**Background**

A racing club's workshop supplies pilots who fly by the live picture in their goggles. They want a ready-built FPV racing quadcopter drone that is faster in a straight line than the open-frame machines they fly now. It must keep the battery packs and the video set that they already own.

**Goals**

- Level speed of at least 180 km/h.
- Full thrust of at least eight times the take-off weight.
- Three minutes of racing at an average of 330 W from a 14.8 V pack.
- A level picture at some forward lean between 25 and 40 degrees.
- Packs changed by hand, without tools; an aircraft that is closed wrongly must be obvious.
- One motor changed at the field without removing the power electronics.
- Set-up by USB-C without opening the aircraft.
- Motors stop within one second of a lost radio link.

**Constraints**

- 200 aircraft a year.
- Airframe parts, with their share of tooling, should cost at most 40 euros an aircraft.
- Take-off mass at most 650 g. With propellers it fits a circle of 400 mm and is at most 250 mm high.
- Packs: lithium polymer, 1.3 Ah, 150 g, 38 x 33 mm and 74 to 78 mm long, with an XT60 plug. Six-cell packs of the same size are also flown, so the structure must carry 18 N of thrust at each rotor.
- Video set: transmitter 33.5 x 33.5 x 13 mm, 8 W, M2 threads on a 25.5 mm square; camera 20 mm wide and 19.5 mm deep, with M2 threads in its sides; two stub antennas.
- It stands free on a start block that slopes up to 5 degrees.
- Flown in dry weather. Without its pack it may lie in a parked car at 60 °C.

# The design

**What the brief asks of each rotor**

1. *Thrust.* At the mass limit, eight times the weight is 0.65 kg x 9.81 x 8 = 51 N, or 12.8 N a rotor. A six-cell pack raises the structural load to 18 N.

2. *Propeller: 5.1 x 4.3 inch, three blades.* At 12.8 N its 129 mm disc needs about 256 W of ideal power, or 430 W at an assumed 60% efficiency. At 30,000 rpm that is 0.14 N m. A 4-inch propeller needs 5.1/4 times the power, 550 W, and drains the pack sooner. A 6-inch one also fits the 400 mm circle, but scaled blades have about 2.3 times the inertia, which slows the speed changes that steer the aircraft.

3. *Motor: bought 2207 outrunner, 2,750 rpm/V, direct drive.* It gives 3.5 mN m an ampere: 0.10 N m lasting at 29 A and 0.16 N m at 45 A. The peak is 500 W at 30,000 rpm, above the 430 W needed. Its own two ball bearings carry the thrust. For 180 km/h the 109 mm pitch needs 27,500 rpm before slip; free speed is 2,750 x 14.8 = 40,700 rpm.

**A body that flies nose first**

4. *Upright pack in a bullet-shaped body.* A flat frame with the pack lying across the rotor axes is simple and stands well. Nose first, though, that pack turns 76 x 38 = 2,890 mm² to the air; upright it shows 38 x 33 = 1,250 mm², and a smooth skin can close round it. The price is a start on the tail, on a foot 41 mm across.

5. *Rotor places.* The motors sit 112 mm from the axis in a plus. Neighbouring propellers clear each other by 158.4 - 129 = 29 mm, and the body by at least 16 mm. Opposite pairs steer pitch and roll; the torque difference between the pairs steers yaw.

6. *Camera.* Its line of sight lies 58 degrees off the body's axis, so the picture is level at a lean of 32 degrees.

**Three prints instead of moulds**

7. *PETG, filament-printed.* If moulds for these shells cost 15,000 euros, each of the first 200 aircraft would carry 75 euros of tooling, nearly twice the whole airframe aim. Flat carbon plates need no moulds but still need a fairing. PLA softens near 60 °C, the temperature of the parked car; PETG near 80 °C.

8. *Seams at z = 46 and z = 135, measured from the foot.* They open the body at the pack and at the electronics. The fuselage prints upright, so its layers run along the arms; it needs supports under arms, pods and deck. Turned 45 degrees on the bed, its 260 mm span fits a square of about 190 mm. The tail prints on its foot without supports, and the canopy on its rim with some.

9. *Arms 9 mm thick and 21 mm deep, the depth along the thrust.* At the end of the 15 mm root fillet the moment is 18 N x 66 mm = 1.2 N m. Three printed walls, about 1.3 mm, give a section modulus near 200 mm³ and a stress of about 6 MPa, low for PETG along its layers.

**Screwing a motor to plastic**

10. *A turned aluminium bush round each motor screw.* Tightened to 0.6 N m, an M3 screw pulls about 0.6/(0.2 x 0.003) = 1,000 N. Under a bare 5.7 mm head that is some 60 MPa on the plastic, which would creep. The bush's 3.95 mm shank stands in a 4 mm floor: it nips the floor by 0.05 mm, then seats on the motor. A nip of 0.2 mm would be a squeeze of 5%, past PETG's yield, near 50 MPa, and the 19 mm² under the flange would take some 950 N of the 1,000 N. At a modulus near 2,000 MPa yield begins at 0.1 mm; 0.05 mm gives 25 MPa and takes some 475 N. Printed floors vary by 0.1 mm themselves, so they are faced. Floor and bush each keep within 0.02 mm, which leaves a nip of 0.01 to 0.09 mm; the largest takes 855 N. Friction may leave the screw a quarter short of 1,000 N, so seating isn't shown there and may need more torque or a smaller nip. Tightening tests must confirm the size. The M3 x 8 screw enters the motor by 3.05 mm and stays 1 mm off the coils.

**Closing the pack in by hand**

11. *A bayonet tail.* Screws need a tool, and a strap would lie outside the skin. Four sprung tongues carry lugs that turn 18 degrees up ramps; the three narrow lugs click over detents. One lug is 7 mm wide and the others 3.6 mm, so the tail enters one way only. Out of line it stops 23 mm short of its seam, and marks show open and locked.

12. *Foam against the pack.* The bay is 39 x 34 mm, with 0.5 mm round the pack. A 10 mm pad, squeezed to 7 mm, presses a 76 mm pack onto the tail's two shelves with 15 N and takes up 74 to 78 mm. A 3 mm PET plate behind the pad keeps the pack off the speed controller. The pack stands 5 mm out of the bay, so fingers can draw it.

13. *Load on the lugs.* At full thrust the pack presses with 0.15 kg x 72 N / 0.513 kg = 21 N, taken as 25 N. With the pad that is 40 N. The ramps leave 3.6 mm of land under each lug, 1.3 mm deep: about 19 mm² in all, or 2.1 MPa.

**Current, leads and air**

14. *Speed controller under a 4 mm deck, flight controller above it.* The first is a bought four-channel 45 A board on the 20 mm pattern. The second is our own four-layer FR4 board, 37 mm square on the 30.5 mm pattern, with silicone grommets. The deck is open above the motor pads, so leads are soldered from above with the lower board in place.

15. *Leads.* Three 1.8 mm leads a motor run through a 6 mm wide tunnel in the arm. Two 12 AWG leads run beside the pack to the XT60. A 470 µF, 35 V capacitor steadies the input. The receiver lies in the opposite channel, and the tail carries no wiring.

16. *Cooling.* Two slits, 4 mm wide, let air in above the transmitter. It passes the boards and leaves through the open tail.

**Making**

- Fuselage in 0.25 mm layers; its print file adds one layer under each pod floor, which makes 17 whole layers, 4.25 mm. Canopy and tail in 0.12 mm layers.
- Pod floors faced from below to 4 mm, with the motor seat on a flat post and the cutter set by a stop.
- Bushes turned with both seating faces in one chucking.
- Plate and pad laser-cut from sheet.
- Motors, propellers, speed controller, receiver, plugs, screws and inserts bought.

**Assembly and service**

1. Melt in the ten brass inserts; fit the receiver and its antenna.
2. Lay the motor leads through the arms; screw the motors on from below through their bushes.
3. Slide the speed controller, with power leads and capacitor, up the bay and screw it under the deck.
4. Solder the motor leads from above; fit the flight controller.
5. Fit camera, antennas and transmitter in the canopy; plug in and close with two M2 screws.
6. Stick in plate and pad. With the aircraft upright in a stand, test motor direction, link loss, motor lock and tip-over cut without propellers.
7. Fit the propellers, then insert and plug in the pack and twist on the tail.

To change a motor, the pack is unplugged, and that propeller, the canopy and the flight controller come off; the speed controller stays in.

**Check against the brief**

Three tests hold up release: the tightening of the motor bushes, the motor lock and the tip-over cut. The last two are functions of the flight controller's program. Release also waits for the USB-C socket, the creep of the pod floors and the costing.

- 180 km/h: to be tested.
- Eight times the weight: to be tested. Peak torque gives about 14 N a rotor, some eleven times 513 g. Eight times takes some 1,200 W at the shafts; the XT60's lasting 60 A gives 888 W, so it comes in bursts only.
- Three minutes: to be tested. 330 W x 0.05 h = 16.5 Wh, from 19.2 Wh.
- Level picture: met, at 32 degrees, within 25 to 40.
- Pack change and wrong closing: met in layout; the feel of the detents is to be tested.
- Motor change: met, as the speed controller stays in; it takes a soldering iron at the field.
- USB-C: not shown yet. The canopy has a 13.4 x 7.4 mm opening at the flight controller's edge, but the board's socket isn't in the model and must be added; the plug's reach is to be tested.
- Stop on lost link: to be tested. It is electronic; there is no brake, so time-out and coasting must together be kept under one second.
- Mass: met, 513 g planned of 650 g. The prints may bring it to about 548 g.
- Size: met, 353 mm circle of 400 and 202.5 mm high of 250.
- 18 N a rotor: low stress by calculation; to be load-tested, with the seating of the bushes.
- Packs: met, by the 39 x 34 mm bay and its pad. Video set: it fits if the transmitter's corners are rounded to 4 mm and the camera's hood and threads lie as drawn, which is to be checked on the club's; its cooling is to be tested.
- 5 degree slope: met by estimate. With the centre of mass near 100 mm, it tips at about 12 degrees. Rough ground will still topple it, so the flight controller cuts the motors if it leans over 10 degrees before lift-off. In flight it leans as far, so lift-off switches this cut off, which is to be tested; at touchdown the pilot disarms.
- Dry weather and 60 °C: PETG softens some 20 °C higher, but the nipped pod floors may creep and loosen the motors, whose own heat adds to it. That must be worked out; the adhesives are to be tested.
- 40 euros: not costed, which must be done before release. Printing without moulds and sheet parts cut without dies serve it; facing the pod floors adds to it.
- 200 a year: about four a week; the hours of printing and facing are to be worked out.

Still open: the XT60 carries 60 A lasting and 180 A for 3 s, so the flight controller must limit current before the motors reach their own limit. A six-cell pack also needs a throttle cap. There is no fuse or switch; the pilot disarms by radio and pulls the plug. As that plug lies inside the tail, hands close and open a live aircraft beside its propellers: the flight controller keeps the motors locked against arming unless the aircraft stands within 10 degrees of upright and has been still for a time to be tested. Each start then takes a little longer. A lock in software doesn't remove the hazard: the club must be asked whether it wants a switch that is reached from outside. On the ground the transmitter must idle, because little air moves.

design.py (build123d, millimetres) builds the pieces and their assembly, and ends with product, the parts list, where each made piece names the folder of its shop programs. Its other words: bodies: what moves as one, the first standing still; joins: how the copies of a body hold; joints: a tree, each at 0 in the pose drawn; cables: drawn only; order: each copy with the way it comes from, and how far; show: about six seconds of the product at work; yearly: how many are made in a year; spec: the ratings, loads, sizes and flows of such a product; turn: leaves its place by turning; drives: what moves each axis; balances: it walks, flies, swims or balances; tolerances: datums, sizes and fits that matter, by piece. Part 1 of 2:

FILE: design.py
"""Streamlined FPV racing quadcopter: printed airframe, four bought 2207 outrunners, standing on its tail."""

from math import atan, cos, degrees, hypot, radians, sin, sqrt, tan

from build123d import *


ON_FLOOR = (Align.CENTER, Align.CENTER, Align.MIN)
HANGING = (Align.CENTER, Align.CENTER, Align.MAX)

# Body: radius and height of the skin, from the tail's foot to the nose
TAIL_SEAM, CANOPY_SEAM, SEAM_RADIUS, BODY_RADIUS, SEAM_SLOPE = 46, 135, 28.2, 31.2, 0.14
TAIL_SKIN = [(20.6, 0), (19.8, 8), (19.5, 17), (21.3, 26), (25.4, 36), (SEAM_RADIUS, TAIL_SEAM)]
FUSELAGE_SKIN = [TAIL_SKIN[-1], (BODY_RADIUS, (TAIL_SEAM + CANOPY_SEAM) / 2), (SEAM_RADIUS, CANOPY_SEAM)]
CANOPY_SKIN = [FUSELAGE_SKIN[-1], (25.9, 150), (24.1, 160), (21.7, 170), (18.3, 181), (14.9, 189), (11, 195.5), (6.3, 200.3), (0, 202.5)]
SHELL_WALL = 1.6
PRINT_PLAY = 0.2
BED_TURN = 45  # the arms lie on the diagonals of the printer's bed

# Arms and pods
MOTOR_RADIUS, MOTOR_SEAT = 112, 92
ARM_ANGLES = (90, 0, 270, 180)
ARM_THICKNESS, ARM_Z, ARM_FLANK, ARM_NOSE, ARM_TRAIL = 9, 88, 24, 4.1, 1.2  # thickest at ARM_Z; radii of flanks and edges
ARM_ROOT_FILLET, POD_FILLET = 15, 4
POD_RADIUS, POD_LENGTH, POD_TIP = 13.8, 23.5, 1
EAR_REACH, EAR_WIDTH, EAR_Z = 18, 8.6, 90
NOTCH_RADIUS = 83  # the motor leads dive into the leading edge here
TUNNEL_WIDTH, TUNNEL_HEIGHT, TUNNEL_ROOF, TUNNEL_Z, TUNNEL_DIVE = 6, 3, 2, 89.5, (90, 70)
POD_FLOOR, POD_COUNTERBORE, POD_RELIEF = 4, 7.4, 7
POD_BREAKOUT = 9.5  # below this depth a counterbore opens outward, to leave blunt edges
BUSH_BORE, BUSH_D, BUSH_FLANGE_D, BUSH_FLANGE = 3.2, 4.8, 7, 1  # round each motor screw
BUSH_NIP, BUSH_LEAD_IN = 0.05, 0.2  # the pod's floor is squeezed by the nip, then the bush seats on the motor and takes the screw's force
M2_HOLE, M2_COUNTERBORE = 2.4, 4.2
M2_INSERT_D, M3_INSERT_D, INSERT_LENGTH, KNURL = 3, 4, 4, 0.1

# Battery bay and wire channels
BATTERY, BATTERY_CORNER, BAY_PLAY = (38, 33, 76), 3, 0.5
BAY_TOP, BAY_LEDGE, PLATE_THICKNESS, PLATE_NOTCH = 127, 6, 3, (16, 7)
PAD, PAD_THICKNESS, PAD_SQUEEZE = (28, 18), 10, 3  # it presses on packs from 74 to 78 long
BATTERY_Z = BAY_TOP - PLATE_THICKNESS - PAD_THICKNESS + PAD_SQUEEZE - BATTERY[2]  # the pack stands out of the bay, so fingers can draw it
X_CHANNELS, Y_CHANNELS, CHANNEL_CORNER = (54, 24), (26, 51.2), 4.1
CHANNEL_REACH = [(28, 78), (28, 112), (25.7, CANOPY_SEAM)]  # radius and height, leaving a wall of 2.5

# Deck and collar
DECK_BOTTOM, DECK_TOP, COLLAR_RADIUS, SCREW_TIP_ROOM = 134, 138, 26, 1.5
ESC_PATTERN, VTX_PATTERN, FC_PATTERN = 20, 25.5, 30.5  # the three standard board patterns
DECK_OPENING, DECK_FINGER, DECK_UNDERCUT = 24, 8, 2.5  # radius of the opening; four fingers in it carry the boards
LUG_X, LUG_WIDTH, LUG_TOP = (19.4, 23.4), 8, 144.5
CANOPY_SCREW_Z, CANOPY_SCREW_SEAT = 141, 25

# Tail bayonet
SOCKET_RADIUS, TONGUE_THICKNESS, TONGUE_WIDTH, TONGUE_TOP = 25.4, 2.4, 12, 72
SOCKET_LEAD_IN, LUG_LEAD_IN = 0.3, 0.4  # narrow, so that a lug which misses its slot stops flat on the rim and does not wedge its tongue inward
TONGUE_NOSE, TONGUE_TAPER = 3, 1.4  # the noses centre the tail before its lugs meet their slots
BAYONET_TURN, BAYONET_LUG, KEY_LUG, LUG_HEIGHT, LUG_PROUD = 18, 3.6, 7, 3, 1.5
BAYONET_LUGS = {0: KEY_LUG, 90: BAYONET_LUG, 180: BAYONET_LUG, 270: BAYONET_LUG}  # widths by angle: the tail goes on one way only
BAYONET_TOP = TONGUE_TOP - TONGUE_NOSE
SLOT_FLARE, SLOT_FLARE_LENGTH, RAMP, RAMP_RISE = 1.5, 5, 4.2, 1.2
DETENT, DETENT_RADIUS, TRACK_PLAY = 0.5, 3, 0.2  # the battery's pad takes up the play
TICK, TICK_ANGLE = (0.5, 1.2, 4), 45  # depth, width and length of the index marks at the seam
WELL_RADIUS, FLOOR_SLOT, FLOOR_EDGE = 24.7, 22.6, 2  # the tail turns round the pack's end; its leads and plugs pass through the slot

# Canopy
CAMERA_TILT, LENS_Y, LENS_Z = 58, 14.2, 190
CAMERA_WIDTH, CAMERA_DEPTH = 20, 19.5
HOOD, HOOD_CORNER, LENS_D = (19.4, 22, 9.5), 4.8, 15.5
CAMERA_SCREW_BACK, CAMERA_SCREW_UP, CAMERA_SCREW_SEAT = 17, 8, 11.7
CAMERA_WAY_IN = 4
FAIRING = [(2.5, 1.5), (14, 3.2)]  # depth behind the hood's rim, and width round the hood
BEZEL_D = 17.5
VTX, VTX_TOP = (33.5, 33.5, 13), 160
VTX_BOSS_D, VTX_SCREW_SEAT = 6.4, 173
CANOPY_ROOM_TOP, ROOF_RISE = 170, 10
INLET_LENGTH, INLET_WIDTH, INLET_Z, INLET_ARCH = 13.5, 4, 164, 3.5
ANTENNA_AT, ANTENNA_SPLAY, ANTENNA_RISE = (7.9, -20.8, 175), 20, 22
ANTENNA_FOOT_D, ANTENNA_END_D, ANTENNA_LENGTH = 14.5, 12.5, 12
ANTENNA_COLLAR, ANTENNA_RECESS_D = 1.2, 10
ANTENNA_STEM_D, ANTENNA_STEM = 4.5, 7

# Receiver whips
WHIP_X, WHIP_Z, WHIP_SWEEP, WHIP_LENGTH, WHIP_D = 23.5, 51, 10, 52, 1.9
WHIP_Y = -19.5  # the dipole's middle passes behind the pack
WHIP_CAP_D, WHIP_CAP = 3.2, 11
WHIP_FEED = (6, 3.6, 3.6)
RECEIVER, RECEIVER_AT = (11, 4, 18), (0, -Y_CHANNELS[1] / 2, 97)  # on the wall of the channel opposite the power leads

# Motor 2207, heights from its seat
BELL_D, BELL_FOOT, BELL_SEAM, PROP_SEAT_D, PROP_SEAT, SHAFT_TOP = 28, 5.6, 15.8, 11, 19, 33
SPOKES, SPOKE_WIDTH, WINDOW_RADII, WINDOW_CORNER = 6, 1.8, (6.2, 11.6), 1.1
CAP_RIM, CAP_SHOULDER, CAP_CROWN = 16.3, (12.6, 17.3), 18.3
SHAFT_BORE, SHAFT_BORE_DEPTH, PROP_THREAD, PROP_THREAD_PITCH, PROP_THREAD_START = 2.4, 7, 5, 0.8, 23
# Motor's base and stator
BOLT_CIRCLE, BASE_D, FLANGE, LEG_WIDTH, SCALLOP_RADIUS = 16, 22, 3.5, 6, 5.3  # the 16 x 16 motor pattern
MOTOR_SCREW, MOTOR_SCREW_PITCH = 3, 0.5
SHOULDER_D, TUBE_TOP, BEARING_D, BEARING_Z = 12.4, 13.4, 9, 1.5
JOURNAL_D, RUNNING_PLAY, SHAFT_HEAD_D, SHAFT_FOOT = 4, 0.05, 5, -0.9
STATOR_D, STATOR_BORE, YOKE_D, STACK_Z, STACK, TEETH = 22, 11, 13.4, 6, 7, 12
TOOTH_WIDTH, SHOE_X, SLOT_OPENING = 1.7, 10.2, 1.4
WIRE_D, TURNS = 0.76, [(7.3, 1.28), (8, 1.28), (8.7, 1.28), (9.4, 1.28), (9.05, 1.9), (9.75, 1.9)]
PHASE_END_X = 7.2
AIR_GAP, CAP_UNDERSIDE, EDGE_BREAK = 0.15, 15.6, 0.3

# Propeller: radius, leading edge, trailing edge, height of the trailing edge, blade angle, thickness
BLADE = [(4, 4.4, -3.4, 1.4, 28, 2.6), (10, 5.8, -4.4, 1.1, 28, 2.2), (16, 6.6, -5.3, 0.9, 28, 1.9),
         (21, 7.1, -5.4, 0.8, 27.5, 1.7), (26, 7.5, -4.8, 1, 27, 1.6), (32, 7.7, -3.6, 1.6, 25.5, 1.4),
         (38, 7.5, -2.5, 2.3, 23.5, 1.3), (44, 7.1, -1.9, 2.8, 21, 1.1), (50, 6.3, -1.6, 3.2, 19, 1),
         (56, 5.1, -1.4, 3.6, 17, 0.9), (61, 3.3, -1.4, 3.9, 16, 0.7), (64.5, 0.9, -1.3, 4.1, 15, 0.6)]
BLADES, CAMBER, EDGE_LAND = 3, 0.04, 0.3
PROP_HUB_D, PROP_HUB, PROP_BORE = 13, 7, 5.05
PROP_ANGLES, BELL_ANGLES = (101.5, 76, 32.5, 2), (5, 25, 35, 0)
SPIN = (-1, 1, -1, 1)  # seen from the nose, 1 is anticlockwise

# Boards, plugs and leads
BOARD, FC_SIZE, GROMMET_HOLE = 1.6, 37, 4
GROMMET_D, GROMMET_FOOT, GROMMET_HEAD, GROMMET_SQUEEZE = 5.6, 3.4, 1.5, 0.5
GROMMET, SHORT_GROMMET = GROMMET_FOOT + BOARD + GROMMET_HEAD, BOARD + 2 * GROMMET_HEAD
FC_Z, ESC_Z = DECK_TOP + GROMMET_FOOT, DECK_BOTTOM - GROMMET_HEAD - BOARD
USB_PORT, USB_Z = (13.4, 7.4), FC_Z + BOARD + 1.7
ESC, ESC_CORNER, ESC_INPUT, PHASE_PAD_PITCH = (36, 31), 4, (5, 10.5), 3.2
SH_HEIGHT, SH_DEPTH, SH_PLUG, SH_PLUG_OUT = 2.9, 4.3, 5, 1.8  # JST SH, 1 mm pitch
PLUG_GRIP = 0.04
ESC_SOCKET_Y, EDGE_SOCKET_Y, VTX_SOCKET_Z, HAIRPIN_Y = -5, -17.8, 150.7, 9.5
CAPACITOR_D, CAPACITOR_LENGTH, CAPACITOR_TOP, CAPACITOR_AT = 8, 20, 116, (11.2, 21.3)
XT60, XT60_NOSE, XT60_PITCH, XT60_PIN = (15.6, 8, 16), 8, 7.2, 3.5
XT60_SLOPE, XT60_AT = 70, (0, 16.4, 34.5)
BALANCE_AT = (0, -1, BATTERY_Z - 13)
PHASE_D, POWER_D, SIGNAL_D, COAX_D = 1.8, 4, 0.8, 1.1  # 20, 12 and 28 AWG silicone wire
SLEEVE, SLEEVE_WALL, SLEEVE_START = (6.4, 2.8, 14), 0.4, 10

CAMERA = Pos(0, LENS_Y, LENS_Z) * Rot(-CAMERA_TILT, 0, 0)  # z is the line of sight, -y the camera's top
ANTENNAS = [Pos(side * ANTENNA_AT[0], *ANTENNA_AT[1:]) * Rot(0, 0, side * ANTENNA_SPLAY) * Rot(90 - ANTENNA_RISE, 0, 0) for side in (-1, 1)]
CAMERA_SCREW = (CAMERA * Pos(0, -CAMERA_SCREW_UP, -CAMERA_SCREW_BACK)).position
WHIPS = [Pos(side * WHIP_X, WHIP_Y, WHIP_Z) * Rot(0, 0, -side * WHIP_SWEEP) * Rot(0, side * 90, 0) for side in (-1, 1)]
MOTORS = [Rot(0, 0, a) * Pos(MOTOR_RADIUS, 0, MOTOR_SEAT) for a in ARM_ANGLES]
MOTOR_HOLES = [(BOLT_CIRCLE / 2 * cos(radians(a)), BOLT_CIRCLE / 2 * sin(radians(a))) for a in (45, 135, 225, 315)]
PLUG = Pos(XT60_AT) * Rot(90 + XT60_SLOPE, 0, 0)  # z runs from the aircraft's leads to the battery's


def square(pitch):
    return [(sx * pitch / 2, sy * pitch / 2) for sx, sy in ((1, 1), (-1, 1), (-1, -1), (1, -1))]


def turned(*outline):
    """A solid of revolution about z through (radius, height) corners."""
    with BuildPart() as body:
        with BuildSketch(Plane.XZ) as section:
            Polygon(*outline, align=None)
        revolve(section.sketch, Axis.Z)
    return body.part


def profile(skin, tangents=None, wall=0):
    """Half the body's section within a skin line, or with a wall that of the room inside it."""
    points = [(r - wall, z) for r, z in skin]
    with BuildSketch() as section:
        with BuildLine():
            if tangents:
                Spline(points, tangents=tangents)
            else:
                ThreePointArc(points)
            Polyline(points[-1], *([(0, points[-1][1])] if points[-1][0] else []), (0, points[0][1]), points[0])
        make_face()
    return section.sketch


def spun(section):
    """A section turned about z, with its seam between two arms."""
    with BuildPart() as body:
        revolve(Plane.XZ.rotated((0, 0, BED_TURN)) * section, Axis.Z)
    return body.part


def sector(inner, outer, bottom, top, start, end, lead_in=None):
    """Part of a ring about z, between two angles; lead_in is the width and height of a chamfer on its upper outer edge."""
    shoulder = [(outer, top - lead_in[1]), (outer - lead_in[0], top)] if lead_in else [(outer, top)]
    with BuildPart() as body:
        with BuildSketch(Plane.XZ.rotated((0, 0, start))) as section:
            Polygon((inner, bottom), (outer, bottom), *shoulder, (inner, top), align=None)
        revolve(section.sketch, Axis.Z, end - start)
    return body.part


def half_angle(width, radius=SOCKET_RADIUS):
    return width / 2 / radius / radians(1)


# ---------------------------------------------------------------- airframe

def arm():
    """One arm along +x with its pod, flat on top for the motor."""
    reach = sqrt(ARM_THICKNESS * (ARM_FLANK - ARM_THICKNESS / 4))
    with BuildPart() as body:
        with BuildSketch(Plane.YZ.offset(20)) as section:
            with BuildLine():
                for side in (-1, 1):
                    ThreePointArc((0, ARM_Z - reach), (side * ARM_THICKNESS / 2, ARM_Z), (0, ARM_Z + reach))
            make_face()
            fillet(section.vertices().sort_by(Axis.Y)[-1], ARM_NOSE)
            fillet(section.vertices().sort_by(Axis.Y)[0], ARM_TRAIL)
        extrude(section.sketch, amount=MOTOR_RADIUS - 20)
        with BuildSketch(Plane.XZ.shift_origin((MOTOR_RADIUS, 0, 0))) as pod:
            with BuildLine():
                tip = MOTOR_SEAT - POD_LENGTH
                belly = CenterArc((0, tip - POD_TIP + POD_RADIUS * sqrt(2)), POD_RADIUS, 0, -45)
                Polyline(belly @ 0, (POD_RADIUS, MOTOR_SEAT + 16), (0, MOTOR_SEAT + 16), (0, tip), (POD_TIP, tip), belly @ 1)
            make_face()
        revolve(pod.sketch, Axis((MOTOR_RADIUS, 0, 0), (0, 0, 1)))
        fillet([e for e in body.edges().filter_by(GeomType.BSPLINE) if e.center().X > NOTCH_RADIUS], POD_FILLET)
        with BuildSketch(Plane(Pos(MOTOR_RADIUS, 0, EAR_Z) * Rot(0, -15, 0))) as ear:
            with Locations((EAR_REACH - EAR_WIDTH / 2, 0)):
                Circle(EAR_WIDTH / 2)
        revolve(ear.sketch, Axis((MOTOR_RADIUS, 0, EAR_Z), (0, 1, 0)), 105)
        with Locations((NOTCH_RADIUS, 0, MOTOR_SEAT)):
            Box(60, 40, 20, align=(Align.MIN, Align.CENTER, Align.MIN), mode=Mode.SUBTRACT)
    return body.part


def tunnel():
    """The way of three motor leads through the arm along +x, with a pitched roof that prints without supports."""
    mouth, level = TUNNEL_DIVE
    side, floor = TUNNEL_WIDTH / 2, -TUNNEL_HEIGHT / 2
    right = [(side - 1, floor), (side, floor + 1), (side, 0.5), (side - TUNNEL_ROOF, 0.5 + TUNNEL_ROOF)]
    with BuildPart() as body:
        for x, z in ((mouth, MOTOR_SEAT + TUNNEL_HEIGHT / 2 + 0.1), (level, TUNNEL_Z), (22, TUNNEL_Z)):
            with BuildSketch(Plane.YZ.offset(x)):
                with Locations((0, z)):
                    Polygon(*right, *[(-y, h) for y, h in right[::-1]], align=None)
        loft(ruled=True)
    return body.part


def bay():
    """Battery bay, speed controller's room and the four wire channels."""
    width, depth = BATTERY[0] + 2 * BAY_PLAY, BATTERY[1] + 2 * BAY_PLAY
    reach = turned((0, TAIL_SEAM), (SOCKET_RADIUS, TAIL_SEAM), (SOCKET_RADIUS, TONGUE_TOP + 1), *CHANNEL_REACH, (0, CANOPY_SEAM))
    with BuildPart() as room:
        with BuildSketch(Plane.XY.offset(TAIL_SEAM)) as channels:
            RectangleRounded(*X_CHANNELS, CHANNEL_CORNER)
            RectangleRounded(*Y_CHANNELS, CHANNEL_CORNER)
        extrude(channels.sketch, amount=DECK_BOTTOM - TAIL_SEAM)
        add(reach, mode=Mode.INTERSECT)
        with BuildSketch(Plane.XY.offset(TAIL_SEAM)) as pack:
            RectangleRounded(width, depth, BATTERY_CORNER + BAY_PLAY)
        extrude(pack.sketch, amount=BAY_TOP - TAIL_SEAM)
        with BuildSketch(Plane.XY.offset(BAY_TOP)) as controller:
            Rectangle(width, depth)
            chamfer(controller.vertices(), BAY_LEDGE)
        extrude(controller.sketch, amount=DECK_BOTTOM - BAY_TOP)
        # Lead-in at the mouth, for the tail's tongues and the pack's corners
        with Locations((0, 0, TAIL_SEAM)):
            Cone(SOCKET_RADIUS + SOCKET_LEAD_IN, SOCKET_RADIUS - 2, SOCKET_LEAD_IN + 2, align=ON_FLOOR)
        # The capacitor's niche beside the power leads, with a pitched roof
        niche = CAPACITOR_D + PRINT_PLAY
        with BuildSketch(Plane.XY.offset(CAPACITOR_TOP)) as seat:
            with Locations((CAPACITOR_AT[0], CAPACITOR_AT[1] - CAPACITOR_D / 2)):
                SlotCenterToCenter(CAPACITOR_D, niche, rotation=90)
        extrude(seat.sketch, amount=-CAPACITOR_LENGTH - PRINT_PLAY)
        extrude(seat.sketch, amount=niche / 2, taper=40)
    return room.part


def deck_opening():
    """Open above the speed controller's four rows of motor pads, for the soldering iron, the leads and the cooling air."""
    inner, outer = LUG_X[0], LUG_X[0] + DECK_UNDERCUT
    right = [(outer, DECK_BOTTOM), (inner, DECK_BOTTOM + DECK_UNDERCUT), (inner, DECK_TOP)]
    with BuildPart() as opening:
        with BuildSketch(Plane.XZ) as section:
            Polygon(*right, *[(-x, z) for x, z in right[::-1]], align=None)
        extrude(section.sketch, amount=DECK_OPENING + 1, both=True)
        with BuildSketch(Plane.XY.offset(DECK_BOTTOM)) as plan:
            Circle(DECK_OPENING)
            with PolarLocations(ESC_PATTERN / sqrt(2) + DECK_OPENING / 2, 4, 45):
                SlotCenterToCenter(DECK_OPENING, DECK_FINGER, mode=Mode.SUBTRACT)
        extrude(plan.sketch, amount=DECK_TOP - DECK_BOTTOM, mode=Mode.INTERSECT)
    return opening.part


def bayonet_groove(width):
    """Flared entry, ramp and track for a lug of the tail; the narrow lugs click over a detent."""
    side, floor = width / 2 + PRINT_PLAY, SOCKET_RADIUS + LUG_PROUD
    lug, entry, home = half_angle(2 * side), -BAYONET_TURN / 2, BAYONET_TURN / 2
    land, roof = BAYONET_TOP - LUG_HEIGHT - TRACK_PLAY, BAYONET_TOP + TRACK_PLAY
    bump = half_angle(2 * sqrt(DETENT * (2 * DETENT_RADIUS - DETENT)), floor)
    with BuildPart() as groove:
        with BuildSketch(Plane.YZ.rotated((0, 0, entry))) as lead_ins:
            with Locations((0, TAIL_SEAM)):
                Trapezoid(2 * (side + SLOT_FLARE), SLOT_FLARE_LENGTH + 2, 90 - degrees(atan(SLOT_FLARE / SLOT_FLARE_LENGTH)), align=(Align.CENTER, Align.MIN))
            Polygon((0, land - RAMP_RISE * (side + RAMP) / RAMP), (side + RAMP, land), (0, land), align=None)
        extrude(lead_ins.sketch, amount=SEAM_RADIUS)
        add(sector(SOCKET_RADIUS - 1, floor, TAIL_SEAM, roof, -45, 45), mode=Mode.INTERSECT)
        add(sector(SOCKET_RADIUS - 1, floor, TAIL_SEAM, roof, entry - lug, entry + lug))
        add(sector(SOCKET_RADIUS - 1, floor, land, roof, entry, home + lug))
        if width == BAYONET_LUG:
            with Locations(Rot(0, 0, home - lug - bump) * Pos(floor + DETENT_RADIUS - PRINT_PLAY - DETENT, 0, BAYONET_TOP - LUG_HEIGHT / 2)):
                Cylinder(DETENT_RADIUS, 2 * LUG_HEIGHT, mode=Mode.SUBTRACT)
    return groove.part


def tick(angle):
    """An index mark across the tail's seam."""
    with BuildPart() as mark:
        with Locations(Rot(0, 0, TICK_ANGLE + angle) * Pos(SEAM_RADIUS - TICK[0], 0, TAIL_SEAM) * Rot(0, degrees(atan(SEAM_SLOPE)), 0)):
            Box(2, TICK[1], 2 * TICK[2], align=(Align.MIN, Align.CENTER, Align.CENTER))
    return mark.part


def make_fuselage():
    with BuildPart() as body:
        add(spun(profile(FUSELAGE_SKIN)))
        with PolarLocations(0, 4):
            add(arm())
        fillet([e for e in body.edges().filter_by(GeomType.BSPLINE) if hypot(e.center().X, e.center().Y) < NOTCH_RADIUS / 2], ARM_ROOT_FILLET)
        # Collar and deck, with a lug for each canopy screw
        with Locations((0, 0, CANOPY_SEAM)):
            Cylinder(COLLAR_RADIUS, DECK_TOP - CANOPY_SEAM, align=ON_FLOOR)
        chamfer(body.faces().sort_by(Axis.Z)[-1].edges(), 0.5)
        for side in (-1, 1):
            with Locations((side * sum(LUG_X) / 2, 0, DECK_TOP)):
                Box(LUG_X[1] - LUG_X[0], LUG_WIDTH, LUG_TOP - DECK_TOP, align=ON_FLOOR)
            with Locations((side * (LUG_X[1] + 3), 0, CANOPY_SEAM)):
                Box(6, LUG_WIDTH + 2 * PRINT_PLAY, 10, align=ON_FLOOR, mode=Mode.SUBTRACT)
            with Locations((side * sum(LUG_X) / 2, 0, CANOPY_SCREW_Z)):
                Cylinder(M2_INSERT_D / 2, INSERT_LENGTH, rotation=(0, 90, 0), mode=Mode.SUBTRACT)
        add(bay(), mode=Mode.SUBTRACT)
        add(deck_opening(), mode=Mode.SUBTRACT)
        with Locations((0, 0, DECK_TOP)), Locations(*square(ESC_PATTERN), *square(FC_PATTERN)):
            Cylinder(M3_INSERT_D / 2, INSERT_LENGTH + SCREW_TIP_ROOM, align=HANGING, mode=Mode.SUBTRACT)
        with PolarLocations(0, 4):
            add(tunnel(), mode=Mode.SUBTRACT)
        for angle, width in BAYONET_LUGS.items():
            add(bayonet_groove(width), rotation=(0, 0, angle), mode=Mode.SUBTRACT)
        add([tick(-BAYONET_TURN / 2), tick(BAYONET_TURN / 2)], mode=Mode.SUBTRACT)  # the tail's mark, open and locked
        # Slits into which the whips are glued, behind the pack
        with BuildSketch(Plane.YZ) as slit:
            SlotCenterPoint((WHIP_Y, TAIL_SEAM), (WHIP_Y, WHIP_Z), WHIP_D + PRINT_PLAY)
        extrude(slit.sketch, amount=SEAM_RADIUS, both=True, mode=Mode.SUBTRACT)
        # Motor seats: 16 x 16 pattern, screwed from the tail side
        with Locations(*MOTORS):
            Cylinder(POD_RELIEF / 2, 3, align=HANGING, mode=Mode.SUBTRACT)
            with Locations(*MOTOR_HOLES):
                Cylinder((BUSH_D + PRINT_PLAY) / 2, POD_FLOOR, align=HANGING, mode=Mode.SUBTRACT)
                with Locations((0, 0, -POD_FLOOR)):
                    Cylinder(POD_COUNTERBORE / 2, 25, align=HANGING, mode=Mode.SUBTRACT)
            with PolarLocations(BOLT_CIRCLE / 2, 4, 45), Locations((0, 0, -POD_BREAKOUT)):
                Box(POD_COUNTERBORE, POD_COUNTERBORE, 15, align=(Align.MIN, Align.CENTER, Align.MAX), mode=Mode.SUBTRACT)
    with BuildPart() as on_bed:
        add(body.part, rotation=(0, 0, BED_TURN))
    return on_bed.part


def hood_outline(margin=0):
    with BuildSketch() as outline:
        Rectangle(*HOOD[:2])
        chamfer(outline.vertices(), HOOD_CORNER)
        fillet(outline.vertices(), 3)
        if margin:
            offset(amount=margin)
    return outline.sketch


def camera_room():
    """The camera comes up from below, then goes forward into its window."""
    half, back, front = CAMERA_WIDTH / 2 + PRINT_PLAY, -CAMERA_DEPTH - CAMERA_WAY_IN - PRINT_PLAY, PRINT_PLAY - HOOD[2]
    corners = [(CAMERA * Pos(0, y, z)).position for y, z in ((-half, back), (-half, front), (half, front))]
    hood_x, hood_y = HOOD[0] / 2 + PRINT_PLAY, HOOD[1] / 2 + PRINT_PLAY
    cheek, chin = [(CAMERA * Pos(0, y, PRINT_PLAY - CAMERA_WAY_IN)).position for y in (hood_y - HOOD_CORNER, hood_y)]
    with BuildPart() as room:
        with BuildSketch(Plane.YZ) as side:
            Polygon((corners[0].Y, VTX_TOP), (corners[2].Y, VTX_TOP), *[(c.Y, c.Z) for c in corners[::-1]], align=None)
        extrude(side.sketch, amount=half, both=True)
        with BuildSketch(Plane(CAMERA).offset(-HOOD[2] - CAMERA_WAY_IN - 1)) as window:
            Rectangle(2 * hood_x, 2 * hood_y)
            chamfer(window.vertices(), HOOD_CORNER)
        extrude(window.sketch, amount=2 * HOOD[2] + CAMERA_WAY_IN)
        with BuildSketch(Plane.XY.offset(VTX_TOP)) as way:
            right = [(hood_x, 0), (hood_x, cheek.Y), (hood_x - HOOD_CORNER, chin.Y)]
            Polygon(*right, *[(-x, y) for x, y in right[::-1]], align=None)
        extrude(way.sketch, amount=cheek.Z + 0.5 - VTX_TOP)
    return room.part


def make_canopy():
    inside = [(r - SHELL_WALL, z) for r, z in CANOPY_SKIN if DECK_TOP < z <= CANOPY_ROOM_TOP]
    with BuildPart() as room:
        add(turned((0, CANOPY_SEAM), (COLLAR_RADIUS + PRINT_PLAY, CANOPY_SEAM), (COLLAR_RADIUS + PRINT_PLAY, DECK_TOP), *inside,
                   (inside[-1][0] - ROOF_RISE, CANOPY_ROOM_TOP + ROOF_RISE), (0, CANOPY_ROOM_TOP + ROOF_RISE)))
        with Locations((0, 0, VTX_TOP)), Locations(*square(VTX_PATTERN)):
            Cylinder(VTX_BOSS_D / 2, 30, align=ON_FLOOR, mode=Mode.SUBTRACT)
        with PolarLocations(VTX_PATTERN / sqrt(2), 4, 45), Locations((0, 0, VTX_TOP)):
            Box(8, VTX_BOSS_D, 30, align=(Align.MIN, Align.CENTER, Align.MIN), mode=Mode.SUBTRACT)
        with PolarLocations(LUG_X[1] + PRINT_PLAY, 2), Locations((0, 0, CANOPY_SEAM)):
            Box(6, LUG_WIDTH, 25, align=(Align.MIN, Align.CENTER, Align.MIN), mode=Mode.SUBTRACT)
        with Locations(*ANTENNAS):
            Cylinder(ANTENNA_STEM_D, ANTENNA_STEM, align=HANGING, mode=Mode.SUBTRACT)
    with BuildPart() as canopy:
        add(spun(profile(CANOPY_SKIN, ((-SEAM_SLOPE, 1), (-1, 0)))))
        with Locations(*ANTENNAS):
            Cone(ANTENNA_FOOT_D / 2 + 1.2, ANTENNA_FOOT_D / 2, ANTENNA_STEM + 2, align=HANGING)
        loft([Plane(CAMERA).offset(-depth) * hood_outline(margin) for depth, margin in FAIRING])  # the skin rises round the camera's hood
        add(room.part, mode=Mode.SUBTRACT)
        add(camera_room(), mode=Mode.SUBTRACT)
        with Locations(*ANTENNAS), Locations((0, 0, 1)):
            Cylinder((ANTENNA_STEM_D + PRINT_PLAY) / 2, ANTENNA_STEM + 5, align=HANGING, mode=Mode.SUBTRACT)
        # Screws of the video transmitter, on its 25.5 mm pattern
        with PolarLocations(VTX_PATTERN / sqrt(2), 4, 45):
            with Locations((0, 0, VTX_TOP)):
                Cylinder(M2_HOLE / 2, 30, align=ON_FLOOR, mode=Mode.SUBTRACT)
            with Locations((0, 0, VTX_SCREW_SEAT)):
                Cylinder(M2_COUNTERBORE / 2, 20, align=ON_FLOOR, mode=Mode.SUBTRACT)
                Box(M2_COUNTERBORE, M2_COUNTERBORE, 20, align=(Align.MIN, Align.CENTER, Align.MIN), mode=Mode.SUBTRACT)
        # Side screws of the camera and of the canopy itself
        for side in (-1, 1):
            for seat in ((CAMERA_SCREW_SEAT, CAMERA_SCREW.Y, CAMERA_SCREW.Z), (CANOPY_SCREW_SEAT, 0, CANOPY_SCREW_Z)):
                with Locations(Location((side * seat[0], *seat[1:]), (0, side * 90, 0))):
                    Cylinder(M2_COUNTERBORE / 2, 10, align=ON_FLOOR, mode=Mode.SUBTRACT)
                    Cylinder(M2_HOLE / 2, 3, align=HANGING, mode=Mode.SUBTRACT)
        # Opening for a USB Type-C plug, whose grip is 12.35 x 6.5 at most
        with BuildSketch(Plane.XZ.offset(-FC_SIZE / 2)) as port:
            with Locations((0, USB_Z)):
                RectangleRounded(*USB_PORT, 2.5)
        extrude(port.sketch, amount=-SEAM_RADIUS / 2, mode=Mode.SUBTRACT)
        # Air inlets above the video transmitter
        with BuildSketch(Plane.YZ) as inlet:
            with BuildLine(mode=Mode.PRIVATE) as arch:
                ThreePointArc((-INLET_LENGTH / 2, INLET_Z), (0, INLET_Z + INLET_ARCH), (INLET_LENGTH / 2, INLET_Z))
            SlotArc(arch.line.edge(), INLET_WIDTH)
        extrude(inlet.sketch, amount=SEAM_RADIUS, both=True, mode=Mode.SUBTRACT)
    return canopy.part


def make_tail():
    tongue_out = SOCKET_RADIUS - PRINT_PLAY
    tongue_in, home = tongue_out - TONGUE_THICKNESS, BAYONET_TURN / 2
    with BuildSketch() as wall:
        tangents = (-SEAM_SLOPE, 1), (SEAM_SLOPE, 1)
        add(profile(TAIL_SKIN, tangents))
        add(profile(TAIL_SKIN, tangents, SHELL_WALL), mode=Mode.SUBTRACT)
        Polygon((WELL_RADIUS, TAIL_SEAM), (WELL_RADIUS, BATTERY_Z), (tongue_in, BATTERY_Z), (tongue_in, BATTERY_Z - 1),
                (tongue_out, BATTERY_Z - 1 - TONGUE_THICKNESS), (SEAM_RADIUS - SHELL_WALL / 2, TAIL_SEAM), align=None)
    with BuildPart() as floor:  # two flat shelves on corbels carry the pack
        edge, corbel = FLOOR_SLOT / 2, SEAM_RADIUS - FLOOR_SLOT / 2
        with BuildSketch(Plane.XZ.rotated((0, 0, home))) as side:
            Polygon((edge, BATTERY_Z), (edge, BATTERY_Z - FLOOR_EDGE), (SEAM_RADIUS, BATTERY_Z - FLOOR_EDGE - corbel), (SEAM_RADIUS, BATTERY_Z), align=None)
            fillet(side.vertices().sort_by_distance((edge, BATTERY_Z, 0))[0], FLOOR_EDGE / 2)
            mirror(about=Plane.YZ)
        extrude(side.sketch, amount=SEAM_RADIUS, both=True)
        add(spun(profile(TAIL_SKIN, tangents, SHELL_WALL / 2)), mode=Mode.INTERSECT)
    with BuildPart() as tail:
        add(spun(wall.sketch))
        add(floor.part)
        # Four springy tongues, each with a bayonet lug
        for angle, width in BAYONET_LUGS.items():
            middle, tongue, lug = angle + home, half_angle(TONGUE_WIDTH), half_angle(width)
            add(sector(tongue_in, tongue_out, BATTERY_Z, TONGUE_TOP, middle - tongue, middle + tongue, (TONGUE_TAPER, TONGUE_NOSE)))
            add(sector(tongue_in, tongue_out + LUG_PROUD, BAYONET_TOP - LUG_HEIGHT, BAYONET_TOP, middle - lug, middle + lug, (LUG_LEAD_IN, LUG_LEAD_IN)))
        add(tick(home), mode=Mode.SUBTRACT)
    return tail.part


def plate_outline():
    with BuildSketch() as outline:
        RectangleRounded(BATTERY[0], BATTERY[1], BATTERY_CORNER)
        with Locations((0, BATTERY[1] / 2)):
            RectangleRounded(PLATE_NOTCH[0], 2 * PLATE_NOTCH[1], BATTERY_CORNER, mode=Mode.SUBTRACT)
    return outline.sketch


def make_insulating_plate():
    """Lies on the bay's four ledges, backs the pad and keeps the battery off the speed controller."""
    with BuildPart() as plate:
        extrude(plate_outline(), amount=PLATE_THICKNESS)
    return plate.part


def pad_outline():
    with BuildSketch() as outline:
        RectangleRounded(*PAD, BATTERY_CORNER)
    return outline.sketch


def make_battery_pad():
    """Soft polyurethane foam, about 30 kPa as squeezed: it holds the pack on the tail's floor with 15 N."""
    with BuildPart() as pad:
        extrude(pad_outline(), amount=PAD_THICKNESS)
    return pad.part


def make_motor_bush():
    """Carries a motor screw's force past the printed floor, and keeps its tip off the coils; the shank stands on the flange at z = 0."""
    length = POD_FLOOR - BUSH_NIP
    with BuildPart() as bush:
        Cylinder(BUSH_FLANGE_D / 2, BUSH_FLANGE, align=HANGING)
        Cylinder(BUSH_D / 2, length, align=ON_FLOOR)
        chamfer(bush.faces().sort_by(Axis.Z)[-1].edges(), BUSH_LEAD_IN)
        Hole(BUSH_BORE / 2)
    return bush.part


# ---------------------------------------------------------------- motor, bought wound and balanced

def base_outline():
    """Four legs round the screws; the leads leave between two of them."""
    with BuildSketch() as outline:
        for angle in (45, -45):
            Rectangle(BASE_D + 2, LEG_WIDTH, rotation=angle)
        fillet([v for v in outline.vertices() if Vector(v).length < LEG_WIDTH], SCALLOP_RADIUS)
        Circle(BASE_D / 2, mode=Mode.INTERSECT)
    return outline.sketch


def make_motor_base():
    with BuildPart() as base:
        extrude(base_outline(), amount=FLANGE)
        Cylinder(SHOULDER_D / 2, STACK_Z, align=ON_FLOOR)
        Cylinder(STATOR_BORE / 2, TUBE_TOP, align=ON_FLOOR)
        Cylinder(BEARING_D / 2, BEARING_Z, align=ON_FLOOR, mode=Mode.SUBTRACT)
        Hole(JOURNAL_D / 2 + RUNNING_PLAY)
        with Locations(*MOTOR_HOLES):
            Cylinder(MOTOR_SCREW / 2, FLANGE, align=ON_FLOOR, mode=Mode.SUBTRACT)
    return base.part


def slot_outline(reach):
    """Corners (x, y, radius) of the winding slot beside the tooth on +x, out to a radius."""
    pitch, root = radians(360 / TEETH), sqrt(YOKE_D**2 - TOOTH_WIDTH**2) / 2
    half = pitch / 2
    shoe = (SHOE_X * sin(half) - SLOT_OPENING / 2) / cos(half)
    mouth = (reach * cos(half) + SLOT_OPENING / 2 * sin(half), reach * sin(half) - SLOT_OPENING / 2 * cos(half), 0)
    side = [(root, TOOTH_WIDTH / 2, 0.3), (SHOE_X, TOOTH_WIDTH / 2, 0.2), (SHOE_X, shoe, 0.2), mouth]
    return side + [(x * cos(pitch) + y * sin(pitch), x * sin(pitch) - y * cos(pitch), r) for x, y, r in side[::-1]]


def make_stator_stack():
    """The laminations with their epoxy coat, as one."""
    corners = slot_outline(STATOR_D / 2 + 0.3)
    with BuildSketch() as slot:
        Polygon(*[c[:2] for c in corners], align=None)
        for x, y, radius in corners:
            if radius:
                fillet(slot.vertices().sort_by_distance((x, y, 0))[0], radius)
    with BuildPart() as stack:
        with BuildSketch(Plane.XY.offset(STACK_Z)) as outline:
            Circle(STATOR_D / 2)
            Circle(STATOR_BORE / 2, mode=Mode.SUBTRACT)
            with PolarLocations(0, TEETH):
                add(slot.sketch, mode=Mode.SUBTRACT)
        extrude(outline.sketch, amount=STACK)
    return stack.part


def make_winding():
    bottom, top = STACK_Z + 0.3, STACK_Z + STACK - 0.3
    with BuildSketch() as strands:
        with Locations(*TURNS):
            Circle(WIRE_D / 2)
        Polygon(TURNS[2], TURNS[3], TURNS[5], TURNS[4], align=None)
    with BuildPart() as coil:
        for z, way in ((top, 1), (bottom, -1)):
            revolve(strands.sketch.moved(Pos(0, 0, z)), Axis((0, 0, z), (way, 0, 0)), 180)
        for side in (strands.sketch, strands.sketch.mirror(Plane.XZ)):
            extrude(side.moved(Pos(0, 0, bottom)), amount=top - bottom, dir=(0, 0, 1))
    jumper_r, jumper_z = TURNS[0][0] - 0.1, bottom - TURNS[0][1] - 0.6
    with BuildPart() as winding:
        with PolarLocations(0, TEETH):
            add(coil.part)
        add(turned((jumper_r - 0.4, jumper_z - 0.3), (jumper_r + 0.3, jumper_z - 0.3), (jumper_r + 0.3, jumper_z + 0.45), (jumper_r - 0.4, jumper_z + 0.45)))
        with Locations(*[(-PHASE_END_X, k * PHASE_D, 0.7) for k in (-1, 0, 1)]):
            Cylinder(0.45, jumper_z - 0.8, align=ON_FLOOR)
    return winding.part


def window_outline():
    """One of the cap's windows, about +x."""
    half = radians(180 / SPOKES)
    apex = SPOKE_WIDTH / 2 / sin(half)
    with BuildSketch() as window:
        Circle(WINDOW_RADII[1])
        Circle(WINDOW_RADII[0], mode=Mode.SUBTRACT)
        Polygon((apex, 0), (apex + BELL_D, -BELL_D * tan(half)), (apex + BELL_D, BELL_D * tan(half)), align=None, mode=Mode.INTERSECT)
        fillet(window.vertices(), WINDOW_CORNER)
    return window.sketch


def make_motor_bell():
    """Spoked cap, steel ring and magnets, as one."""
    bore, magnets, rim = PROP_THREAD / 2, STATOR_D / 2 + AIR_GAP, BELL_D / 2
    with BuildPart() as bell:
        add(turned((bore, CAP_UNDERSIDE), (WINDOW_RADII[1] + EDGE_BREAK, CAP_UNDERSIDE), (WINDOW_RADII[1] + EDGE_BREAK, STACK_Z + STACK), (magnets, STACK_Z + STACK),
                   (magnets, BELL_FOOT), (rim - EDGE_BREAK, BELL_FOOT), (rim, BELL_FOOT + EDGE_BREAK),
                   (rim, BELL_SEAM - EDGE_BREAK), (rim - EDGE_BREAK, BELL_SEAM), (rim, BELL_SEAM + EDGE_BREAK), (rim, CAP_RIM), CAP_SHOULDER,
                   (PROP_SEAT_D / 2, CAP_CROWN), (PROP_SEAT_D / 2, PROP_SEAT), (bore, PROP_SEAT)))
        with BuildSketch(Plane.XY.offset(CAP_UNDERSIDE)) as windows:
            with PolarLocations(0, SPOKES, 180 / SPOKES):
                add(window_outline())
        extrude(windows.sketch, amount=PROP_SEAT - CAP_UNDERSIDE, mode=Mode.SUBTRACT)
    return bell.part


def make_motor_shaft():
    """With the screw and washer that keep the bell on, as one."""
    head, journal, stud = SHAFT_HEAD_D / 2, JOURNAL_D / 2, PROP_THREAD / 2
    below, above = BEARING_Z - RUNNING_PLAY, TUBE_TOP + RUNNING_PLAY
    with BuildPart() as shaft:
        add(turned((0, SHAFT_FOOT), (head, SHAFT_FOOT), (head, below), (journal, below), (journal, above), (stud, above),
                   (stud, SHAFT_TOP - 0.5), (stud - 0.5, SHAFT_TOP), (0, SHAFT_TOP)))
        with Locations((0, 0, SHAFT_TOP)):
            Cylinder(SHAFT_BORE / 2, SHAFT_BORE_DEPTH, align=HANGING, mode=Mode.SUBTRACT)
    return shaft.part


def make_lead_sleeve():
    with BuildPart() as sleeve:
        with BuildSketch(Plane.YZ) as section:
            SlotOverall(*SLEEVE[:2])
            SlotOverall(SLEEVE[0] - 2 * SLEEVE_WALL, SLEEVE[1] - 2 * SLEEVE_WALL, mode=Mode.SUBTRACT)
        extrude(section.sketch, amount=-SLEEVE[2])
    return sleeve.part


# ---------------------------------------------------------------- propellers

def camber_line(station, u):
    """The point of a blade section's mean line at u, from 0 at the trailing edge to 1 at the leading edge."""
    x, lead, trail, z, angle, _ = station
    width = lead - trail
    return Vector(x, trail + u * width, z + width * (u * tan(radians(angle)) + 4 * CAMBER * u * (1 - u)))


def blade_section(station):
    steps = (0, 0.15, 0.35, 0.55, 0.7, 0.85, 0.95, 1)
    fullness = (0, 0.4, 0.76, 0.97, 1, 0.84, 0.45, 0)
    halves = [Vector(0, 0, (EDGE_LAND + f * (station[5] - EDGE_LAND)) / 2) for f in fullness]
    upper, lower = ([camber_line(station, u) + h * way for u, h in zip(steps, halves)] for way in (1, -1))
    return Face(Wire([Edge.make_spline(upper), Edge.make_line(upper[-1], lower[-1]), Edge.make_spline(lower[::-1]), Edge.make_line(lower[0], upper[0])]))


def make_propeller_ccw():
    with BuildPart() as blade:
        loft([blade_section(station) for station in BLADE])
    with BuildPart() as propeller:
        Cylinder(PROP_HUB_D / 2, PROP_HUB, align=ON_FLOOR)
        with PolarLocations(0, BLADES):
            add(blade.part)
        Cylinder(PROP_BORE / 2, PROP_HUB, align=ON_FLOOR, mode=Mode.SUBTRACT)  # for an M5 motor shaft
    return propeller.part


def make_propeller_cw():
    with BuildPart() as propeller:
        add(make_propeller_ccw())
        mirror(about=Plane.XZ, mode=Mode.REPLACE)
    return propeller.part


# ---------------------------------------------------------------- electrics

def make_flight_controller():
    with BuildPart() as board:
        with BuildSketch() as outline:
            RectangleRounded(FC_SIZE, FC_SIZE, (FC_SIZE - FC_PATTERN) / 2)
            with Locations(*square(FC_PATTERN)):
                Circle(GROMMET_HOLE / 2, mode=Mode.SUBTRACT)
        extrude(outline.sketch, amount=BOARD)
    return board.part


def make_socket(ways):
    """JST SH side-entry socket: it stands on z = 0 with its mouth at y = 0, open toward -y."""
    with BuildPart() as socket:
        Box(ways + 2, SH_DEPTH, SH_HEIGHT, align=(Align.CENTER, Align.MIN, Align.MIN))
        add(make_plug(ways, PLUG_GRIP), mode=Mode.SUBTRACT)
    return socket.part


def make_plug(ways, narrower=0):
    with BuildPart() as plug:
        with Locations((0, -SH_PLUG_OUT, SH_HEIGHT / 2)):
            Box(ways + 0.8 - narrower, SH_PLUG, 1.9, align=(Align.CENTER, Align.MIN, Align.CENTER))
            Box(ways + 2, 1, 2.6, align=(Align.CENTER, Align.MIN, Align.CENTER))
            with Locations((ways / 2 - 0.5, 0, 0.95)):  # key
                Box(0.6, SH_PLUG, 0.5, align=(Align.CENTER, Align.MIN, Align.CENTER))
    return plug.part


def make_speed_controller():
    with BuildPart() as board:
        with BuildSketch() as outline:
            Rectangle(*ESC)
            chamfer(outline.vertices(), ESC_CORNER)
            with Locations(*square(ESC_PATTERN)):
                Circle(GROMMET_HOLE / 2, mode=Mode.SUBTRACT)
        extrude(outline.sketch, amount=BOARD)
    return board.part


def make_controller_parts():
    """The speed controller's 24 MOSFETs below, and its four processors above."""
    with BuildPart() as parts:
        with GridLocations(3.9, 4.2, 8, 3):
            Box(3.3, 3.3, 1, align=HANGING)
        with Locations((0, 0, BOARD)), GridLocations(20, 8, 2, 2):
            Box(4, 4, 0.9, align=ON_FLOOR)
    return parts.part


def make_grommet(foot):
    top = foot + BOARD + GROMMET_HEAD
    return turned((1.5, 0), (GROMMET_D / 2, 0), (GROMMET_D / 2, foot), (GROMMET_HOLE / 2, foot), (GROMMET_HOLE / 2, foot + BOARD),
                  (GROMMET_D / 2, foot + BOARD), (GROMMET_D / 2, top), (1.5, top))


def make_capacitor():
    with BuildPart() as can:
        Cylinder(CAPACITOR_D / 2, CAPACITOR_LENGTH, align=HANGING)
        fillet(can.edges().filter_by(GeomType.CIRCLE), 0.5)
    return can.part


def make_battery():
    with BuildPart() as pack:
        with BuildSketch() as section:
            RectangleRounded(BATTERY[0], BATTERY[1], BATTERY_CORNER)
        extrude(section.sketch, amount=BATTERY[2])
        fillet(pack.edges().group_by(Axis.Z)[0] + pack.edges().group_by(Axis.Z)[-1], 0.8)
    return pack.part


def xt60_outline(inset=0):
    with BuildSketch() as outline:
        Rectangle(XT60[0] - 2 * inset, XT60[1] - 2 * inset)
        chamfer(outline.vertices().group_by(Axis.X)[-1], 2.5 - inset / 2)
    return outline.sketch


def make_power_plug():
    with BuildPart() as plug:
        extrude(xt60_outline(), amount=XT60[2])
        extrude(xt60_outline(0.9).moved(Pos(0, 0, XT60[2])), amount=-XT60_NOSE, mode=Mode.SUBTRACT)
        with Locations((0, 0, XT60[2] - XT60_NOSE)), GridLocations(XT60_PITCH, 1, 2, 1):
            Cylinder(XT60_PIN / 2, XT60_NOSE - 1, align=ON_FLOOR)
    return plug.part


def make_battery_plug():
    with BuildPart() as plug:
        extrude(xt60_outline(), amount=XT60[2] - XT60_NOSE)
        extrude(xt60_outline(0.9), amount=-XT60_NOSE)
        with Locations((0, 0, -XT60_NOSE)), GridLocations(XT60_PITCH, 1, 2, 1):
            Cylinder((XT60_PIN - PLUG_GRIP) / 2, XT60_NOSE, align=ON_FLOOR, mode=Mode.SUBTRACT)
    return plug.part


def make_balance_plug():
    with BuildPart() as plug:
        Box(4.1, 13.2, 7.5, align=ON_FLOOR)
        with Locations((0, 0, 7.5)):
            Box(4.1, 14.8, 1, align=HANGING)
    return plug.part


def make_video_transmitter():
    with BuildPart() as unit:
        with BuildSketch() as outline:
            RectangleRounded(VTX[0], VTX[1], (VTX[0] - VTX_PATTERN) / 2)
            with Locations(*square(VTX_PATTERN)):
                Circle(1, mode=Mode.SUBTRACT)
        extrude(outline.sketch, amount=-VTX[2])
        with Locations((0, 5.5, 0)), GridLocations(2.4, 1, 7, 1):  # cooling grooves
            Box(1.2, 16, 0.8, align=HANGING, mode=Mode.SUBTRACT)
        with Locations((0, -VTX[1] / 2, VTX_SOCKET_Z - VTX_TOP - SH_HEIGHT / 2)):
            add(make_plug(6, PLUG_GRIP), mode=Mode.SUBTRACT)
    return unit.part


def make_camera():
    with BuildPart() as camera:
        with BuildSketch(Plane.XY.offset(-CAMERA_DEPTH)) as case:
            RectangleRounded(CAMERA_WIDTH, CAMERA_WIDTH, 0.8)
        extrude(case.sketch, amount=CAMERA_DEPTH - HOOD[2])
        extrude(hood_outline(), amount=-HOOD[2])
        chamfer(camera.faces().sort_by(Axis.Z)[-1].edges(), 0.4)
        Cylinder(BEZEL_D / 2, 0.5, align=HANGING, mode=Mode.SUBTRACT)
        Cylinder(LENS_D / 2, 1.5, align=HANGING, mode=Mode.SUBTRACT)
        with GridLocations(CAMERA_WIDTH, 2 * CAMERA_SCREW_UP, 2, 2), Locations((0, 0, -CAMERA_SCREW_BACK)):
            Cylinder(1, 8, rotation=(0, 90, 0), mode=Mode.SUBTRACT)
    return camera.part


def make_camera_lens():
    with BuildPart() as lens:
        with BuildSketch(Plane.XZ) as section:
            with BuildLine():
                Polyline((0, 0), (0, -1.5), (LENS_D / 2, -1.5), (LENS_D / 2, -1))
                TangentArc((0, 0), (LENS_D / 2, -1), tangent=(1, 0))
            make_face()
        revolve(section.sketch, Axis.Z)
    return lens.part


def make_video_antenna():
    with BuildPart() as antenna:
        Cone(ANTENNA_FOOT_D / 2 - 0.3, ANTENNA_END_D / 2, ANTENNA_LENGTH, align=ON_FLOOR)
        fillet(antenna.faces().sort_by(Axis.Z)[-1].edges(), 0.8)
        Cylinder(ANTENNA_FOOT_D / 2, ANTENNA_COLLAR, align=ON_FLOOR)
        with Locations((0, 0, ANTENNA_LENGTH)):
            Cylinder(ANTENNA_RECESS_D / 2, 0.4, align=HANGING, mode=Mode.SUBTRACT)
        Cylinder(ANTENNA_STEM_D / 2, ANTENNA_STEM, align=HANGING)
    return antenna.part


def make_receiver():
    with BuildPart() as receiver:
        Box(*RECEIVER, align=(Align.CENTER, Align.MIN, Align.MIN))
        fillet(receiver.edges().filter_by(Axis.Z), 0.8)
    return receiver.part


def make_receiver_antenna():
    with BuildPart() as cap:
        Cylinder(WHIP_CAP_D / 2, WHIP_CAP, align=HANGING)
        fillet(cap.edges().filter_by(GeomType.CIRCLE), 0.6)
    ends = [whip * Pos(0, 0, WHIP_LENGTH - 1) for whip in WHIPS]
    with BuildPart() as antenna:
        with BuildLine() as path:
            FilletPolyline(ends[0].position, WHIPS[0].position, WHIPS[1].position, ends[1].position, radius=6)
        with BuildSketch(Plane(ends[0])) as section:
            Circle(WHIP_D / 2)
        sweep(section.sketch, path.line)
        with Locations(*WHIPS), Locations((0, 0, WHIP_LENGTH)):
            add(cap.part)
        with Locations((0, WHIP_Y, WHIP_Z)):
            Box(*WHIP_FEED)
    return antenna.part


# ---------------------------------------------------------------- standard parts

def make_cap_screw(length):
    """ISO 4762 M2."""
    with BuildPart() as screw:
        add(turned((0, -length), (0.75, -length), (1, 0.25 - length), (1, 0), (1.9, 0), (1.9, 1.8), (1.7, 2), (0, 2)))
        with BuildSketch(Plane.XY.offset(2)) as key:
            RegularPolygon(0.75, 6, major_radius=False)
        extrude(key.sketch, amount=-1.1, mode=Mode.SUBTRACT)
    return screw.part


def make_button_screw(length):
    """ISO 7380 M3."""
    with BuildPart() as screw:
        with BuildSketch(Plane.XZ) as section:
            with BuildLine():
                Polyline((1.3, 1.65), (0, 1.65), (0, -length), (1.15, -length), (1.5, 0.35 - length), (1.5, 0), (2.85, 0), (2.85, 0.25))
                RadiusArc((2.85, 0.25), (1.3, 1.65), -3)
            make_face()
        revolve(section.sketch, Axis.Z)
        with BuildSketch(Plane.XY.offset(1.65)) as key:
            RegularPolygon(1, 6, major_radius=False)
        extrude(key.sketch, amount=-1, mode=Mode.SUBTRACT)
    return screw.part


def make_lock_nut():
    """ISO 7040 M5."""
    with BuildPart() as nut:
        with BuildSketch() as hexagon:
            RegularPolygon(4, 6, major_radius=False)
        extrude(hexagon.sketch, amount=6.2)
        add(turned((2.5, 0), (4, 0), (4.7, 0.5), (4.7, 4.2), (3.75, 4.7), (3.75, 5.6), (3.2, 6.2), (2.5, 6.2)), mode=Mode.INTERSECT)
    return nut.part


def make_ring(bore, outside, bottom, top):
    return turned((bore / 2, bottom), (outside / 2, bottom), (outside / 2, top), (bore / 2, top))

if __name__ == "__main__":
    base, stack, winding, sleeve = make_motor_base(), make_stator_stack(), make_winding(), make_lead_sleeve()
    bell, shaft, bush = make_motor_bell(), make_motor_shaft(), make_motor_bush()
    propeller_cw, propeller_ccw, nut = make_propeller_cw(), make_propeller_ccw(), make_lock_nut()
    m2_short, m2_long, m3_short, m3_long = make_cap_screw(5), make_cap_screw(16), make_button_screw(8), make_button_screw(10)
    m2_insert, m3_insert = make_ring(2, M2_INSERT_D + KNURL, -INSERT_LENGTH, 0), make_ring(3, M3_INSERT_D + KNURL, -INSERT_LENGTH, 0)
    grommet, short_grommet = make_grommet(GROMMET_FOOT), make_grommet(GROMMET_HEAD)
    antenna, socket_8, plug_8, plug_6 = make_video_antenna(), make_socket(8), make_plug(8), make_plug(6)

    FLIP = Rot(0, 180, 0)
    bells = [Pos(m.position) * Rot(0, 0, a) for m, a in zip(MOTORS, BELL_ANGLES)]
    hubs = [Pos(m.position) * Pos(0, 0, PROP_SEAT) * Rot(0, 0, a) for m, a in zip(MOTORS, PROP_ANGLES)]
    under_pods = [m * Pos(x, y, -POD_FLOOR) for m in MOTORS for x, y in MOTOR_HOLES]
    on_deck = [Pos(x, y, DECK_TOP) for x, y in square(FC_PATTERN)]
    under_deck = [Pos(x, y, DECK_BOTTOM) * FLIP for x, y in square(ESC_PATTERN)]
    esc_socket = Pos(0, ESC_SOCKET_Y, ESC_Z + BOARD) * Rot(0, 0, 180)
    fc_esc_socket = Pos(0, ESC_SOCKET_Y, FC_Z) * Rot(180, 0, 0)
    fc_video_socket = Pos(0, EDGE_SOCKET_Y, FC_Z + BOARD)
    fc_receiver_socket = Pos(0, EDGE_SOCKET_Y, FC_Z) * FLIP

    assembly = Compound(children=[
        Rot(0, 0, -BED_TURN) * make_fuselage(),  # Fuselage-1
        Location() * make_canopy(),  # Canopy-1
        Location() * make_tail(),  # Tail-1
        *[m * base for m in MOTORS],  # Motor base
        *[m * stack for m in MOTORS],  # Stator stack
        *[m * winding for m in MOTORS],  # Stator winding
        *[b * bell for b in bells],  # Motor bell
        *[b * shaft for b in bells],  # Motor shaft
        *[m * Pos(-SLEEVE_START, 0, SLEEVE[1] / 2) * sleeve for m in MOTORS],  # Lead sleeve
        *[p * bush for p in under_pods],  # Motor bush
        *[p * Pos(0, 0, -BUSH_FLANGE) * FLIP * m3_short for p in under_pods],  # Motor screw
        *[h * propeller_cw for h in hubs[0::2]],  # Propeller CW
        *[h * propeller_ccw for h in hubs[1::2]],  # Propeller CCW
        *[h * Pos(0, 0, PROP_HUB) * nut for h in hubs],  # Propeller nut
        *[p * m3_insert for p in on_deck + under_deck],  # Deck insert
        *[p * grommet for p in on_deck],  # Grommet
        *[p * Pos(0, 0, GROMMET - GROMMET_SQUEEZE) * m3_long for p in on_deck],  # Stack screw
        *[p * short_grommet for p in under_deck],  # Short grommet
        *[p * Pos(0, 0, SHORT_GROMMET - GROMMET_SQUEEZE) * m3_short for p in under_deck],  # Controller screw
        Pos(0, 0, FC_Z) * make_flight_controller(),  # Flight controller-1
        Pos(0, 0, ESC_Z) * make_speed_controller(),  # Speed controller-1
        Pos(0, 0, ESC_Z) * make_controller_parts(),  # Speed controller chips-1
        *[p * socket_8 for p in (fc_esc_socket, esc_socket)],  # Harness socket
        *[p * plug_8 for p in (fc_esc_socket, esc_socket)],  # Harness plug
        fc_video_socket * make_socket(6),  # Video socket-1
        *[p * plug_6 for p in (fc_video_socket, Pos(0, -VTX[1] / 2, VTX_SOCKET_Z - SH_HEIGHT / 2))],  # Video plug
        fc_receiver_socket * make_socket(4),  # Receiver socket-1
        fc_receiver_socket * make_plug(4),  # Receiver plug-1
        Pos(*CAPACITOR_AT, CAPACITOR_TOP) * make_capacitor(),  # Capacitor-1
        Pos(0, 0, BAY_TOP - PLATE_THICKNESS) * make_insulating_plate(),  # Insulating plate-1
        Pos(0, 0, BAY_TOP - PLATE_THICKNESS - PAD_THICKNESS) * make_battery_pad(),  # Battery pad-1
        Pos(0, 0, BATTERY_Z) * make_battery(),  # Battery-1
        PLUG * make_power_plug(),  # Power plug-1
        PLUG * Pos(0, 0, XT60[2]) * make_battery_plug(),  # Battery plug-1
        Pos(BALANCE_AT) * make_balance_plug(),  # Balance plug-1
        Pos(RECEIVER_AT) * make_receiver(),  # Receiver-1
        Location() * make_receiver_antenna(),  # Receiver antenna-1
        CAMERA * make_camera(),  # Camera-1
        CAMERA * make_camera_lens(),  # Camera lens-1
        *[Pos(side * CAMERA_SCREW_SEAT, CAMERA_SCREW.Y, CAMERA_SCREW.Z) * Rot(0, side * 90, 0) * m2_short for side in (-1, 1)],  # Camera screw
        *[a * antenna for a in ANTENNAS],  # Video antenna
        Pos(0, 0, VTX_TOP) * make_video_transmitter(),  # Video transmitter-1
        *[Pos(x, y, VTX_SCREW_SEAT) * m2_long for x, y in square(VTX_PATTERN)],  # Transmitter screw
        *[Pos(side * LUG_X[1], 0, CANOPY_SCREW_Z) * Rot(0, side * 90, 0) * m2_insert for side in (-1, 1)],  # Canopy insert
        *[Pos(side * CANOPY_SCREW_SEAT, 0, CANOPY_SCREW_Z) * Rot(0, side * 90, 0) * m2_short for side in (-1, 1)],  # Canopy screw
    ])


# ---------------------------------------------------------------- wiring

UP, DOWN, EAST, WEST, NORTH, SOUTH = (0, 0, 1), (0, 0, -1), (1, 0, 0), (-1, 0, 0), (0, 1, 0), (0, -1, 0)
SIGNAL_COLOURS = ("red", "black", "yellow", "green", "white", "blue", "orange", "grey")


def wire(d, colour, *stations, turn=0):
    """A lead in the airframe through (point, direction) stations, turned about the body's axis."""
    spin = lambda v: [round(c, 2) for c in Vector(v).rotate(Axis.Z, turn)]
    return {"d": d, "finish": f"{colour} rubber", "through": [["airframe", spin(point), spin(way)] for point, way in stations]}


def pins(ways):
    return [(k - (ways - 1) / 2, SIGNAL_COLOURS[k]) for k in range(ways)]
